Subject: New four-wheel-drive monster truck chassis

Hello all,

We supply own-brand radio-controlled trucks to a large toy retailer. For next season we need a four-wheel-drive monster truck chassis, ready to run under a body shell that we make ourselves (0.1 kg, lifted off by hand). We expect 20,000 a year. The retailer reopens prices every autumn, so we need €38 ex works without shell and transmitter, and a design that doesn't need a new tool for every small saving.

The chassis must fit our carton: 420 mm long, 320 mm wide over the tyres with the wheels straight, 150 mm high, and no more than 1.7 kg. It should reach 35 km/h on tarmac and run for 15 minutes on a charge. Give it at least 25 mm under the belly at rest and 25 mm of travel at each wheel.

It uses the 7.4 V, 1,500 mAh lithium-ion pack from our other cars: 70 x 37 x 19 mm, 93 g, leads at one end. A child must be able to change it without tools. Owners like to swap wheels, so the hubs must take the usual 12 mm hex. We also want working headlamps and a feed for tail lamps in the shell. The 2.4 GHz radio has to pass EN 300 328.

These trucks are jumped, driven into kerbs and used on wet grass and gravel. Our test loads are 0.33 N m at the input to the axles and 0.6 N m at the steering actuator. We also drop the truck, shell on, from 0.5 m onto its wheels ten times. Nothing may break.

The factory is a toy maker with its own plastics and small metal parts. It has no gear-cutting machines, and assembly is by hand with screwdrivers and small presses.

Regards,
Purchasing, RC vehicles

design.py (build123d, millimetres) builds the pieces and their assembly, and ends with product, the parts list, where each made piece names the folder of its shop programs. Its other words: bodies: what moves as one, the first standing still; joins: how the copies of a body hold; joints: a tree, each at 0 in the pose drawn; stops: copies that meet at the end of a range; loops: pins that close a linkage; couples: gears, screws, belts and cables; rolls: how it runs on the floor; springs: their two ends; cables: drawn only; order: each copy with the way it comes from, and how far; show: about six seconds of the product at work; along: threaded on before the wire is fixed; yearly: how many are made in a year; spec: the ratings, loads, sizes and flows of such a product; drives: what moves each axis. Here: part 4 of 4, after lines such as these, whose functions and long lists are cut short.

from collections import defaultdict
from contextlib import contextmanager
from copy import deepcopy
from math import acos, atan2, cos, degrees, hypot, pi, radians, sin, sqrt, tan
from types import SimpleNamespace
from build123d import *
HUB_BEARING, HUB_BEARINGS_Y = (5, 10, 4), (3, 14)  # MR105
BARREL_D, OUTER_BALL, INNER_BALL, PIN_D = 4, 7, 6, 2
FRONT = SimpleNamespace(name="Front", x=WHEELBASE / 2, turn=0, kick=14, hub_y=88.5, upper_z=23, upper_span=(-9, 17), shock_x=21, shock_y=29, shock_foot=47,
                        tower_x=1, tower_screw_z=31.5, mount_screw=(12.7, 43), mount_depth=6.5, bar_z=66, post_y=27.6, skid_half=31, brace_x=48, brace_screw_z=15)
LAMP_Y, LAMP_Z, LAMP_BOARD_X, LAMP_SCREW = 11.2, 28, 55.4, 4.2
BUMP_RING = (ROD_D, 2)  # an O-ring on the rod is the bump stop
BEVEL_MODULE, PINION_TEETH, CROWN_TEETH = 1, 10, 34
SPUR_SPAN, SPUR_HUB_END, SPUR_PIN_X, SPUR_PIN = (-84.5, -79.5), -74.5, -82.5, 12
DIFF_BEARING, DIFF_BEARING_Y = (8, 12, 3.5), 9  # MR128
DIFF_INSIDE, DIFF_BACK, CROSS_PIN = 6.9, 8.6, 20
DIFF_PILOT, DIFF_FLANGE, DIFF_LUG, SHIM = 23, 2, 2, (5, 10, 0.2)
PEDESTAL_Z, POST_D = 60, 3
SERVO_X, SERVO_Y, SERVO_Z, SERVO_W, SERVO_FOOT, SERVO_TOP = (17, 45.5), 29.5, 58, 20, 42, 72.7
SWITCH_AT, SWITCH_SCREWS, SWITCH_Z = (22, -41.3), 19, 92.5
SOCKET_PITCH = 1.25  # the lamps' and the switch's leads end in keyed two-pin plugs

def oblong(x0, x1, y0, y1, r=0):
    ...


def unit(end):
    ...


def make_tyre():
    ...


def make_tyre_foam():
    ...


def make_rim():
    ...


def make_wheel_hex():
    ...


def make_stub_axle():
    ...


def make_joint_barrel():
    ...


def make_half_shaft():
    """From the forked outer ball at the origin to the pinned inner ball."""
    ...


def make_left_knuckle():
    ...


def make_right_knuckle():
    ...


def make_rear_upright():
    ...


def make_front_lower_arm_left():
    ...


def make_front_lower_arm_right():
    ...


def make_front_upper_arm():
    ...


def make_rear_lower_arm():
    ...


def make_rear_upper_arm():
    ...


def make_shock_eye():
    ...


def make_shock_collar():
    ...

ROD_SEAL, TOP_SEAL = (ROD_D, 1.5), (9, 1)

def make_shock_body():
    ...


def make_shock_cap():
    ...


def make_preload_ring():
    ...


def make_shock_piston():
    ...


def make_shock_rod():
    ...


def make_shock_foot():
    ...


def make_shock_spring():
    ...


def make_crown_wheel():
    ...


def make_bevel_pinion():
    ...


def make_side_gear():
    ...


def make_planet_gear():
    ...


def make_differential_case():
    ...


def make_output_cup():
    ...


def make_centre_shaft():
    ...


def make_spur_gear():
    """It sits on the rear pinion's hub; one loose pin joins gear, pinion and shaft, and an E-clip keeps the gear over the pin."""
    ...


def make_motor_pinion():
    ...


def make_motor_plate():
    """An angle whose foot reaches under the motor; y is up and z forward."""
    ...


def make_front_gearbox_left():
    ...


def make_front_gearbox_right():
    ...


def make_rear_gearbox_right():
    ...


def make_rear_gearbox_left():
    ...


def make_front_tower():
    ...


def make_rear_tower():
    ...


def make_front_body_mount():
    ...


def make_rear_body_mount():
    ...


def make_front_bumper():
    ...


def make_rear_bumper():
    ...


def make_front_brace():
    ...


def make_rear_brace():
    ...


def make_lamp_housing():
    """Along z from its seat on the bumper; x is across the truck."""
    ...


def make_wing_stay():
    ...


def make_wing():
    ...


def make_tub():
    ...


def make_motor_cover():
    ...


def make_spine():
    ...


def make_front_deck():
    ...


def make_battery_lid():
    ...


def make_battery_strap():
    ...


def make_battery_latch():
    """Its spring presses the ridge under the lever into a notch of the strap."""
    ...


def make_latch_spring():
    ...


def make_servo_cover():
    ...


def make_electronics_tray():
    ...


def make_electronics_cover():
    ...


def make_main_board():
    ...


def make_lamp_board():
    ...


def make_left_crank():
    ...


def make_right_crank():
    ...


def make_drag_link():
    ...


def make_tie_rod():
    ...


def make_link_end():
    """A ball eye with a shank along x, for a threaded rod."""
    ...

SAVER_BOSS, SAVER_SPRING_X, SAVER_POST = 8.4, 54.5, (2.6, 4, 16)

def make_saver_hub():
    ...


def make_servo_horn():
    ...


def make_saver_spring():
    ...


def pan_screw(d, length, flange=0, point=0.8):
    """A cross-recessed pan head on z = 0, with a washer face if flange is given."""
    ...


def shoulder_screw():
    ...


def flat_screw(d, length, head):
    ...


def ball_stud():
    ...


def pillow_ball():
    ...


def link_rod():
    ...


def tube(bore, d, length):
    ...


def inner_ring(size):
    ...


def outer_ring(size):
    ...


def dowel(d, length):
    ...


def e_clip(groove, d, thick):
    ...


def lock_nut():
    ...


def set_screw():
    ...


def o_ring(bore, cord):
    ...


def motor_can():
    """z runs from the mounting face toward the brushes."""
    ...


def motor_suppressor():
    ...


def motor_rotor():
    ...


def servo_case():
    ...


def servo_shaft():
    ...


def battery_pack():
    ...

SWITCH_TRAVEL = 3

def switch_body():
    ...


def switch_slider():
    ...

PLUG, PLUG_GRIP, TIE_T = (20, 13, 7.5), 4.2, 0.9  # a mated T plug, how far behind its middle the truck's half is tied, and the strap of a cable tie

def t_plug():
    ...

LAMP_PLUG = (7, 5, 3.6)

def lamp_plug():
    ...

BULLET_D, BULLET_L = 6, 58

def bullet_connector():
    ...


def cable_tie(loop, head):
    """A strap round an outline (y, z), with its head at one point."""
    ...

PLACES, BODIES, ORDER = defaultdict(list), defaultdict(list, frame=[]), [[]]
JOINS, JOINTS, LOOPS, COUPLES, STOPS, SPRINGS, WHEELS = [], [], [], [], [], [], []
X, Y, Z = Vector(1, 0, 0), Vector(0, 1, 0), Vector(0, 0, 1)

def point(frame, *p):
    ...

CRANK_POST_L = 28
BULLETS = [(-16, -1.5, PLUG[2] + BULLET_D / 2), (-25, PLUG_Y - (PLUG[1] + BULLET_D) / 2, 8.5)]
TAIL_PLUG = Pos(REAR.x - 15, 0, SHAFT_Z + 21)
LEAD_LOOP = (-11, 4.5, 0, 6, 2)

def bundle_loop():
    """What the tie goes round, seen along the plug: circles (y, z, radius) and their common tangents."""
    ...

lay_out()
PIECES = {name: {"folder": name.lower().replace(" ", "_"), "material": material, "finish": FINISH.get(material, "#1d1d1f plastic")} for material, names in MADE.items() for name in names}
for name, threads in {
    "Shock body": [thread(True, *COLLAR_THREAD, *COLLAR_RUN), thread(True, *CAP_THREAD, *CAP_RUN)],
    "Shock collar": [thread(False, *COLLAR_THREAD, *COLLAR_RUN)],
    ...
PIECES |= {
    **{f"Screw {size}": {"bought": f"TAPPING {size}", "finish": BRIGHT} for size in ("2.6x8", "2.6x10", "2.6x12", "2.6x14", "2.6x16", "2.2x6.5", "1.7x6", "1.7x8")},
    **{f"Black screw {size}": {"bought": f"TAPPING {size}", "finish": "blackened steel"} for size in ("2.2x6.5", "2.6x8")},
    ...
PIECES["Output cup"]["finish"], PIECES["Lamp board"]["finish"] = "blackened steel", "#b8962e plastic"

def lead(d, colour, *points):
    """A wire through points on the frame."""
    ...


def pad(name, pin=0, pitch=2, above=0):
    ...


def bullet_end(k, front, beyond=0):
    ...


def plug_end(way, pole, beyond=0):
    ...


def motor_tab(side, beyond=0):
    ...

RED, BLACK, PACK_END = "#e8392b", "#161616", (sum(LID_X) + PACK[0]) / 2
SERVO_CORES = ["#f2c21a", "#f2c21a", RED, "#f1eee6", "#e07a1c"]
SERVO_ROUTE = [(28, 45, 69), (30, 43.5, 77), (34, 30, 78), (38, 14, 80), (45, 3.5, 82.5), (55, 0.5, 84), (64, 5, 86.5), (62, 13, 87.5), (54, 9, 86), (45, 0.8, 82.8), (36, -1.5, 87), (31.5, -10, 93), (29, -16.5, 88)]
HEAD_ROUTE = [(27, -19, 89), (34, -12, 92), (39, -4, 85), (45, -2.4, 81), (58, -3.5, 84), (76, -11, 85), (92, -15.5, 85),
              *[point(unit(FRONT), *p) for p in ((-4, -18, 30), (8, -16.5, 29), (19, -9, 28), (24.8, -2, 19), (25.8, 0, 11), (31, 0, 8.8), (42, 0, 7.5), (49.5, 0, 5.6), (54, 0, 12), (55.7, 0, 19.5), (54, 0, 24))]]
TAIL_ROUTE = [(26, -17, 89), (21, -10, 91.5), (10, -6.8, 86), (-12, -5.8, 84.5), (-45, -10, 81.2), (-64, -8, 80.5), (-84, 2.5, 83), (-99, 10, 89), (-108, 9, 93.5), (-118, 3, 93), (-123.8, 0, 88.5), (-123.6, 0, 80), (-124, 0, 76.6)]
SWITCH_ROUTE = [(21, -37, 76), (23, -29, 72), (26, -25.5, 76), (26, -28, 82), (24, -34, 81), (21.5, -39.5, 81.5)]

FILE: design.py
# Rails: 7.4 V from the pack through the T plug to the main board, 7 A running and 18 to 22 A at a start, on 1.5 mm2 wire; 3.3 V 60 mA from the board's regulator, behind the slide switch.
# The motor hangs on the board's MOSFET bridge by two bullet connectors, behind a resettable fuse that holds 7 A and cuts a stall within some 15 s; the pack's own protection is for short circuits.
# The five-wire lead takes the servo's motor to its driver (1.5 A) and its potentiometer to the controller. Servo, lamps and switch are plugged in before the cover goes on; the switch's lead has slack for that.
# The lamp board and the lead for the body's tail lamps take 3.3 V. The switch stops both drives, as does a lost signal; the T plug isolates the pack.
CABLES = [
    lead(2.6, RED, (PACK_END, 50.5, 65.5), (6.1, 51.4, 65.5), (10, 52, 66.2), (18, 50, 71), (22.5, 41, 76.1), (22, 27, 76.1), (16, 12, 79), (6, 4, 82), plug_end(1, -1, 4), plug_end(1, -1)),
    lead(2.6, BLACK, (PACK_END, 47.5, 65.5), (6.1, 48.7, 65.7), (10.5, 49.3, 68.6), (15.5, 49, 73.5), (19.5, 41, 76.1), (19.2, 28, 76.1), (13, 15.5, 79.5), (4, 8.5, 82), plug_end(1, 1, 4), plug_end(1, 1)),
    lead(2.6, RED, plug_end(-1, 1), plug_end(-1, 1, 8), (-48, 0, 83), (-53, -7, 84), (-44, -11, 82.5), (-22, -9.5, 82), (-11, -14, 85), (-3, -19, 84), pad("battery +", above=8), pad("battery +")),
    lead(2.6, BLACK, plug_end(-1, -1), plug_end(-1, -1, 8), (-45, -3, 85), (-47, -9, 88), (-37, -15, 86), (-20, -13.5, 86), (-8, -14, 90), (2, -21, 93), (5, -32, 88), pad("battery -", above=8), pad("battery -")),
    lead(2.2, RED, pad("motor A"), pad("motor A", above=9), (-3, -25, 84), (-11, -17.5, 88), (-28, -14.5, 85), (-46, -16, 87), (-51, -13, 89.5), bullet_end(1, False, 5), bullet_end(1, False)),
    lead(2.2, BLACK, pad("motor B"), pad("motor B", above=8), (7, -23.8, 81), (1, -22.5, 87), (-4, -19, 90.5), (-12, -14.5, 90.5), (-24, -11.5, 85), (-40, -7.5, 86), (-42, -5, 90), bullet_end(0, False, 4), bullet_end(0, False)),
    lead(2.2, RED, bullet_end(0, True), bullet_end(0, True, 3), (31, 2, 87.5), (27, -1.5, 84.5), (10, -2.5, 82), (-6, -7.5, 81), (-10.5, -15, 79.5), motor_tab(1, 4), motor_tab(1)),
    lead(2.2, BLACK, bullet_end(1, True), bullet_end(1, True, 3), (22.5, -5.5, 87), (17, -7.5, 83), (2, -8.5, 80.5), (-9.8, -11, 83), (-10, -24, 82), motor_tab(-1, 4), motor_tab(-1)),
    *[lead(0.9, colour, (26.2 + 0.9 * k, SERVO_Y + SERVO_W / 2, 63), *[Vector(*p) + Vector(0.6, 0.35, 0.55) * (k - 2) for p in SERVO_ROUTE], pad("servo", k, above=10), pad("servo", k)) for k, colour in enumerate(SERVO_CORES)],
    *[lead(1.1, BLACK, pad("lamps", k, SOCKET_PITCH), pad("lamps", k, SOCKET_PITCH, 10), *[Vector(*p) + Y * (1.1 * k - 0.55) for p in HEAD_ROUTE], point(unit(FRONT), LAMP_BOARD_X, 2 * k - 1, LAMP_Z - 2)) for k in (0, 1)],
    *[lead(1.1, BLACK, pad("tail", k, SOCKET_PITCH), pad("tail", k, SOCKET_PITCH, 10), *[Vector(*p) + Y * (1.1 * k - 0.55) for p in TAIL_ROUTE], point(TAIL_PLUG, 0, 2 * k - 1, LAMP_PLUG[2] / 2)) for k in (0, 1)],
    lead(1, "#a9a9a6", pad("aerial"), pad("aerial", above=12), (32, -18, 90), (38, -11, 90), (43, -5, 84.5), (47, -2.5, 83.5)),
    *[lead(1, colour, pad("switch", k, SOCKET_PITCH), pad("switch", k, SOCKET_PITCH, 7), *[Vector(*p) + X * SOCKET_PITCH * k for p in SWITCH_ROUTE], (SWITCH_AT[0] + 4 * k - 2, SWITCH_AT[1], SWITCH_Z - 6)) for k, colour in enumerate((RED, BLACK))],
]

WHEEL_TURN = 360 * CROWN_TEETH / PINION_TEETH  # of the centre shaft


def pose(turns, steering=0, **bump):
    """The truck after so many turns of its wheels; a steered wheel leans, so its arm gives."""
    inner, outer = 4.4 * abs(steering) / 35, -1.2 * abs(steering) / 35
    arms = {"front_left": outer if steering > 0 else inner, "front_right": inner if steering > 0 else outer, "rear_left": 0, "rear_right": 0} | bump
    return {"drive": turns * WHEEL_TURN, "steering": steering, **{name.replace("_", " ") + " suspension": angle for name, angle in arms.items()}}


SHOW = [
    {"move": {"power switch": SWITCH_TRAVEL}, "seconds": 0.3},
    {"light": True, "seconds": 0.3},
    {"move": pose(0.5), "seconds": 0.9},
    {"move": pose(0.7, 35), "seconds": 0.6},
    {"move": pose(0.85), "seconds": 0.4},
    {"move": pose(1, -35), "seconds": 0.5},
    {"move": pose(1.2), "seconds": 0.5},
    {"move": pose(1.4, front_left=15, rear_right=12), "seconds": 0.6},
    {"move": pose(1.6, front_right=15, rear_left=12), "seconds": 0.7},
    {"move": pose(1.7), "seconds": 0.4},
    {"move": pose(0), "seconds": 1.2},
]


def copies(name, piece):
    return [at * piece for at in PLACES[name]]


if __name__ == "__main__":
    assembly = Compound(children=[
        *copies("Tub", make_tub()),  # Tub
        *copies("Centre shaft", make_centre_shaft()),  # Centre shaft
        *copies("Pin 2x10", dowel(PIN_D, 10)),  # Pin 2x10
        *copies("Spur pin", dowel(PIN_D, SPUR_PIN)),  # Spur pin
        *copies("Spur gear", make_spur_gear()),  # Spur gear
        *copies("E-clip 3.2", e_clip(3.2, 7, 0.6)),  # E-clip 3.2
        *copies("Hub bearing outer", outer_ring(HUB_BEARING)),  # Hub bearing outer
        *copies("Hub bearing inner", inner_ring(HUB_BEARING)),  # Hub bearing inner
        *copies("Bevel pinion", make_bevel_pinion()),  # Bevel pinion
        *copies("Front gearbox left", make_front_gearbox_left()),  # Front gearbox left
        *copies("Differential case", make_differential_case()),  # Differential case
        *copies("Differential bearing outer", outer_ring(DIFF_BEARING)),  # Differential bearing outer
        *copies("Differential bearing inner", inner_ring(DIFF_BEARING)),  # Differential bearing inner
        *copies("Output cup", make_output_cup()),  # Output cup
        *copies("Shim", tube(*SHIM)),  # Shim
        *copies("Side gear", make_side_gear()),  # Side gear
        *copies("E-clip 2.3", e_clip(2.3, 6, 0.6)),  # E-clip 2.3
        *copies("Planet gear", make_planet_gear()),  # Planet gear
        *copies("Cross pin", dowel(PIN_D, CROSS_PIN)),  # Cross pin
        *copies("Crown wheel", make_crown_wheel()),  # Crown wheel
        *copies("Countersunk screw 2x8", flat_screw(2, 8, 4.2)),  # Countersunk screw 2x8
        *copies("Front gearbox right", make_front_gearbox_right()),  # Front gearbox right
        *copies("Screw 2.6x10", pan_screw(2.6, 10)),  # Screw 2.6x10
        *copies("Rear gearbox right", make_rear_gearbox_right()),  # Rear gearbox right
        *copies("Rear gearbox left", make_rear_gearbox_left()),  # Rear gearbox left
        *copies("Motor can", motor_can()),  # Motor can
        *copies("Motor suppressor", motor_suppressor()),  # Motor suppressor
        *copies("Motor rotor", motor_rotor()),  # Motor rotor
        *copies("Motor plate", make_motor_plate()),  # Motor plate
        *copies("Machine screw M2.5x5", pan_screw(2.5, 5, point=0.12)),  # Machine screw M2.5x5
        *copies("Motor pinion", make_motor_pinion()),  # Motor pinion
        *copies("Set screw", set_screw()),  # Set screw
        *copies("Countersunk screw 2.6x8", flat_screw(2.6, 8, 5.2)),  # Countersunk screw 2.6x8
        *copies("Left knuckle", make_left_knuckle()),  # Left knuckle
        *copies("Ball stud", ball_stud()),  # Ball stud
        *copies("Half shaft", make_half_shaft()),  # Half shaft
        *copies("Joint barrel", make_joint_barrel()),  # Joint barrel
        *copies("Stub axle", make_stub_axle()),  # Stub axle
        *copies("Wheel hex", make_wheel_hex()),  # Wheel hex
        *copies("Front lower arm left", make_front_lower_arm_left()),  # Front lower arm left
        *copies("Front lower arm right", make_front_lower_arm_right()),  # Front lower arm right
        *copies("Pillow ball", pillow_ball()),  # Pillow ball
        *copies("Front upper arm", make_front_upper_arm()),  # Front upper arm
        *copies("Tie rod", make_tie_rod()),  # Tie rod
        *copies("Hinge screw 36", pan_screw(2.6, 36, point=0.2)),  # Hinge screw 36
        *copies("Right knuckle", make_right_knuckle()),  # Right knuckle
        *copies("Front bumper", make_front_bumper()),  # Front bumper
        *copies("Lamp board", make_lamp_board()),  # Lamp board
        *copies("Lamp housing", make_lamp_housing()),  # Lamp housing
        *copies("Screw 1.7x8", pan_screw(1.7, 8)),  # Screw 1.7x8
        *copies("Front brace", make_front_brace()),  # Front brace
        *copies("Black screw 2.6x8", pan_screw(2.6, 8)),  # Black screw 2.6x8
        *copies("Hinge screw 47", pan_screw(2.6, 47, point=0.2)),  # Hinge screw 47
        *copies("Black screw 2.2x6.5", pan_screw(2.2, 6.5)),  # Black screw 2.2x6.5
        *copies("Rear upright", make_rear_upright()),  # Rear upright
        *copies("Rear lower arm", make_rear_lower_arm()),  # Rear lower arm
        *copies("Rear upper arm", make_rear_upper_arm()),  # Rear upper arm
        *copies("Hinge screw 31", pan_screw(2.6, 31, point=0.2)),  # Hinge screw 31
        *copies("Hinge screw 18", pan_screw(2.6, 18, point=0.2)),  # Hinge screw 18
        *copies("Hinge screw 28", pan_screw(2.6, 28, point=0.2)),  # Hinge screw 28
        *copies("Rear bumper", make_rear_bumper()),  # Rear bumper
        *copies("Rear brace", make_rear_brace()),  # Rear brace
        *copies("Motor cover", make_motor_cover()),  # Motor cover
        *copies("Screw 2.6x8", pan_screw(2.6, 8)),  # Screw 2.6x8
        *copies("Drag link", make_drag_link()),  # Drag link
        *copies("Left crank", make_left_crank()),  # Left crank
        *copies("Washer-head screw 2.6x6", pan_screw(2.6, 6, flange=7)),  # Washer-head screw 2.6x6
        *copies("Right crank", make_right_crank()),  # Right crank
        *copies("Crank post", dowel(POST_D, CRANK_POST_L)),  # Crank post
        *copies("Servo case", servo_case()),  # Servo case
        *copies("Servo shaft", servo_shaft()),  # Servo shaft
        *copies("Servo horn", make_servo_horn()),  # Servo horn
        *copies("Link end", make_link_end()),  # Link end
        *copies("Link rod", link_rod()),  # Link rod
        *copies("Saver hub", make_saver_hub()),  # Saver hub
        *copies("Saver spring", make_saver_spring()),  # Saver spring
        *copies("Saver washer", tube(2.7, 8, 0.8)),  # Saver washer
        *copies("Saver post", tube(*SAVER_POST)),  # Saver post
        *copies("Machine screw M2.5x25", pan_screw(2.5, 25, point=0.12)),  # Machine screw M2.5x25
        *copies("Servo cover", make_servo_cover()),  # Servo cover
        *copies("Electronics tray", make_electronics_tray()),  # Electronics tray
        *copies("Main board", make_main_board()),  # Main board
        *copies("Electronics cover", make_electronics_cover()),  # Electronics cover
        *copies("Switch body", switch_body()),  # Switch body
        *copies("Switch slider", switch_slider()),  # Switch slider
        *copies("Screw 2.2x6.5", pan_screw(2.2, 6.5)),  # Screw 2.2x6.5
        *copies("Screw 2.6x14", pan_screw(2.6, 14)),  # Screw 2.6x14
        *copies("Spine", make_spine()),  # Spine
        *copies("Front deck", make_front_deck()),  # Front deck
        *copies("Front tower", make_front_tower()),  # Front tower
        *copies("Front body mount", make_front_body_mount()),  # Front body mount
        *copies("Screw 2.6x12", pan_screw(2.6, 12)),  # Screw 2.6x12
        *copies("Shock body", make_shock_body()),  # Shock body
        *copies("Preload ring", make_preload_ring()),  # Preload ring
        *copies("Screw 1.7x6", pan_screw(1.7, 6)),  # Screw 1.7x6
        *copies("Rod seal", o_ring(*ROD_SEAL)),  # Rod seal
        *copies("Shock cap", make_shock_cap()),  # Shock cap
        *copies("Shock rod", make_shock_rod()),  # Shock rod
        *copies("Shock piston", make_shock_piston()),  # Shock piston
        *copies("E-clip 1.9", e_clip(1.9, 4.5, 0.5)),  # E-clip 1.9
        *copies("Eye seal", o_ring(*TOP_SEAL)),  # Eye seal
        *copies("Shock eye", make_shock_eye()),  # Shock eye
        *copies("Shock collar", make_shock_collar()),  # Shock collar
        *copies("Shock spring", make_shock_spring()),  # Shock spring
        *copies("Bump ring", o_ring(*BUMP_RING)),  # Bump ring
        *copies("Shock foot", make_shock_foot()),  # Shock foot
        *copies("Washer-head screw 2.6x8", pan_screw(2.6, 8, flange=7)),  # Washer-head screw 2.6x8
        *copies("Rear tower", make_rear_tower()),  # Rear tower
        *copies("Rear body mount", make_rear_body_mount()),  # Rear body mount
        *copies("Screw 2.6x16", pan_screw(2.6, 16)),  # Screw 2.6x16
        *copies("Wing stay", make_wing_stay()),  # Wing stay
        *copies("Wing", make_wing()),  # Wing
        *copies("Rim", make_rim()),  # Rim
        *copies("Tyre foam", make_tyre_foam()),  # Tyre foam
        *copies("Tyre", make_tyre()),  # Tyre
        *copies("Wheel nut", lock_nut()),  # Wheel nut
        *copies("Battery pack", battery_pack()),  # Battery pack
        *copies("Battery lid", make_battery_lid()),  # Battery lid
        *copies("Battery strap", make_battery_strap()),  # Battery strap
        *copies("Washer-head screw 2.6x10", pan_screw(2.6, 10, flange=8)),  # Washer-head screw 2.6x10
        *copies("Battery latch", make_battery_latch()),  # Battery latch
        *copies("Latch spring", make_latch_spring()),  # Latch spring
        *copies("Shoulder screw", shoulder_screw()),  # Shoulder screw
        *copies("T plug", t_plug()),  # T plug
        *copies("Bullet connector", bullet_connector()),  # Bullet connector
        *copies("Plug tie", cable_tie(bundle_loop(), (BULLETS[0][1], PLUG[2] + BULLET_D))),  # Plug tie
        *copies("Lead tie", cable_tie(oblong(*LEAD_LOOP), (0.5, LEAD_LOOP[3]))),  # Lead tie
        *copies("Lamp plug", lamp_plug()),  # Lamp plug
    ])

product = {
    "name": "Four-wheel-drive RC monster truck chassis",
    "yearly": 20000,
    "pieces": PIECES,
    "bodies": BODIES,
    "joins": JOINS,
    "joints": JOINTS,  # hinges that follow a loop (upper arms, shock eyes, cranks, universal joints) swing only as far as it lets them, and list no range
    "loops": LOOPS,
    "couples": COUPLES,
    "stops": STOPS,
    "springs": SPRINGS,
    "cables": CABLES,
    "drives": [
        {"joint": "drive", "by": ["Motor can-1", "Motor rotor-1"], "rated": 0.055, "peak": 0.17, "speed": 42500},  # at 7 A and 22 A
        {"joint": "steering", "by": ["Servo case-1", "Servo shaft-1"], "rated": 0.3, "peak": 0.6, "speed": 350},
    ],
    "rolls": {"along": [1, 0, 0], "wheels": WHEELS, "driven_by": "rear left wheel"},  # all four are driven
    "order": ORDER[0],
    "show": SHOW,
    "spec": {"grams": 1400, "volts": 7.4, "run_hours": 0.25, "loads": [{"joint": "drive", "newton_metres": 0.33}, {"joint": "steering", "newton_metres": 0.6}]},
}
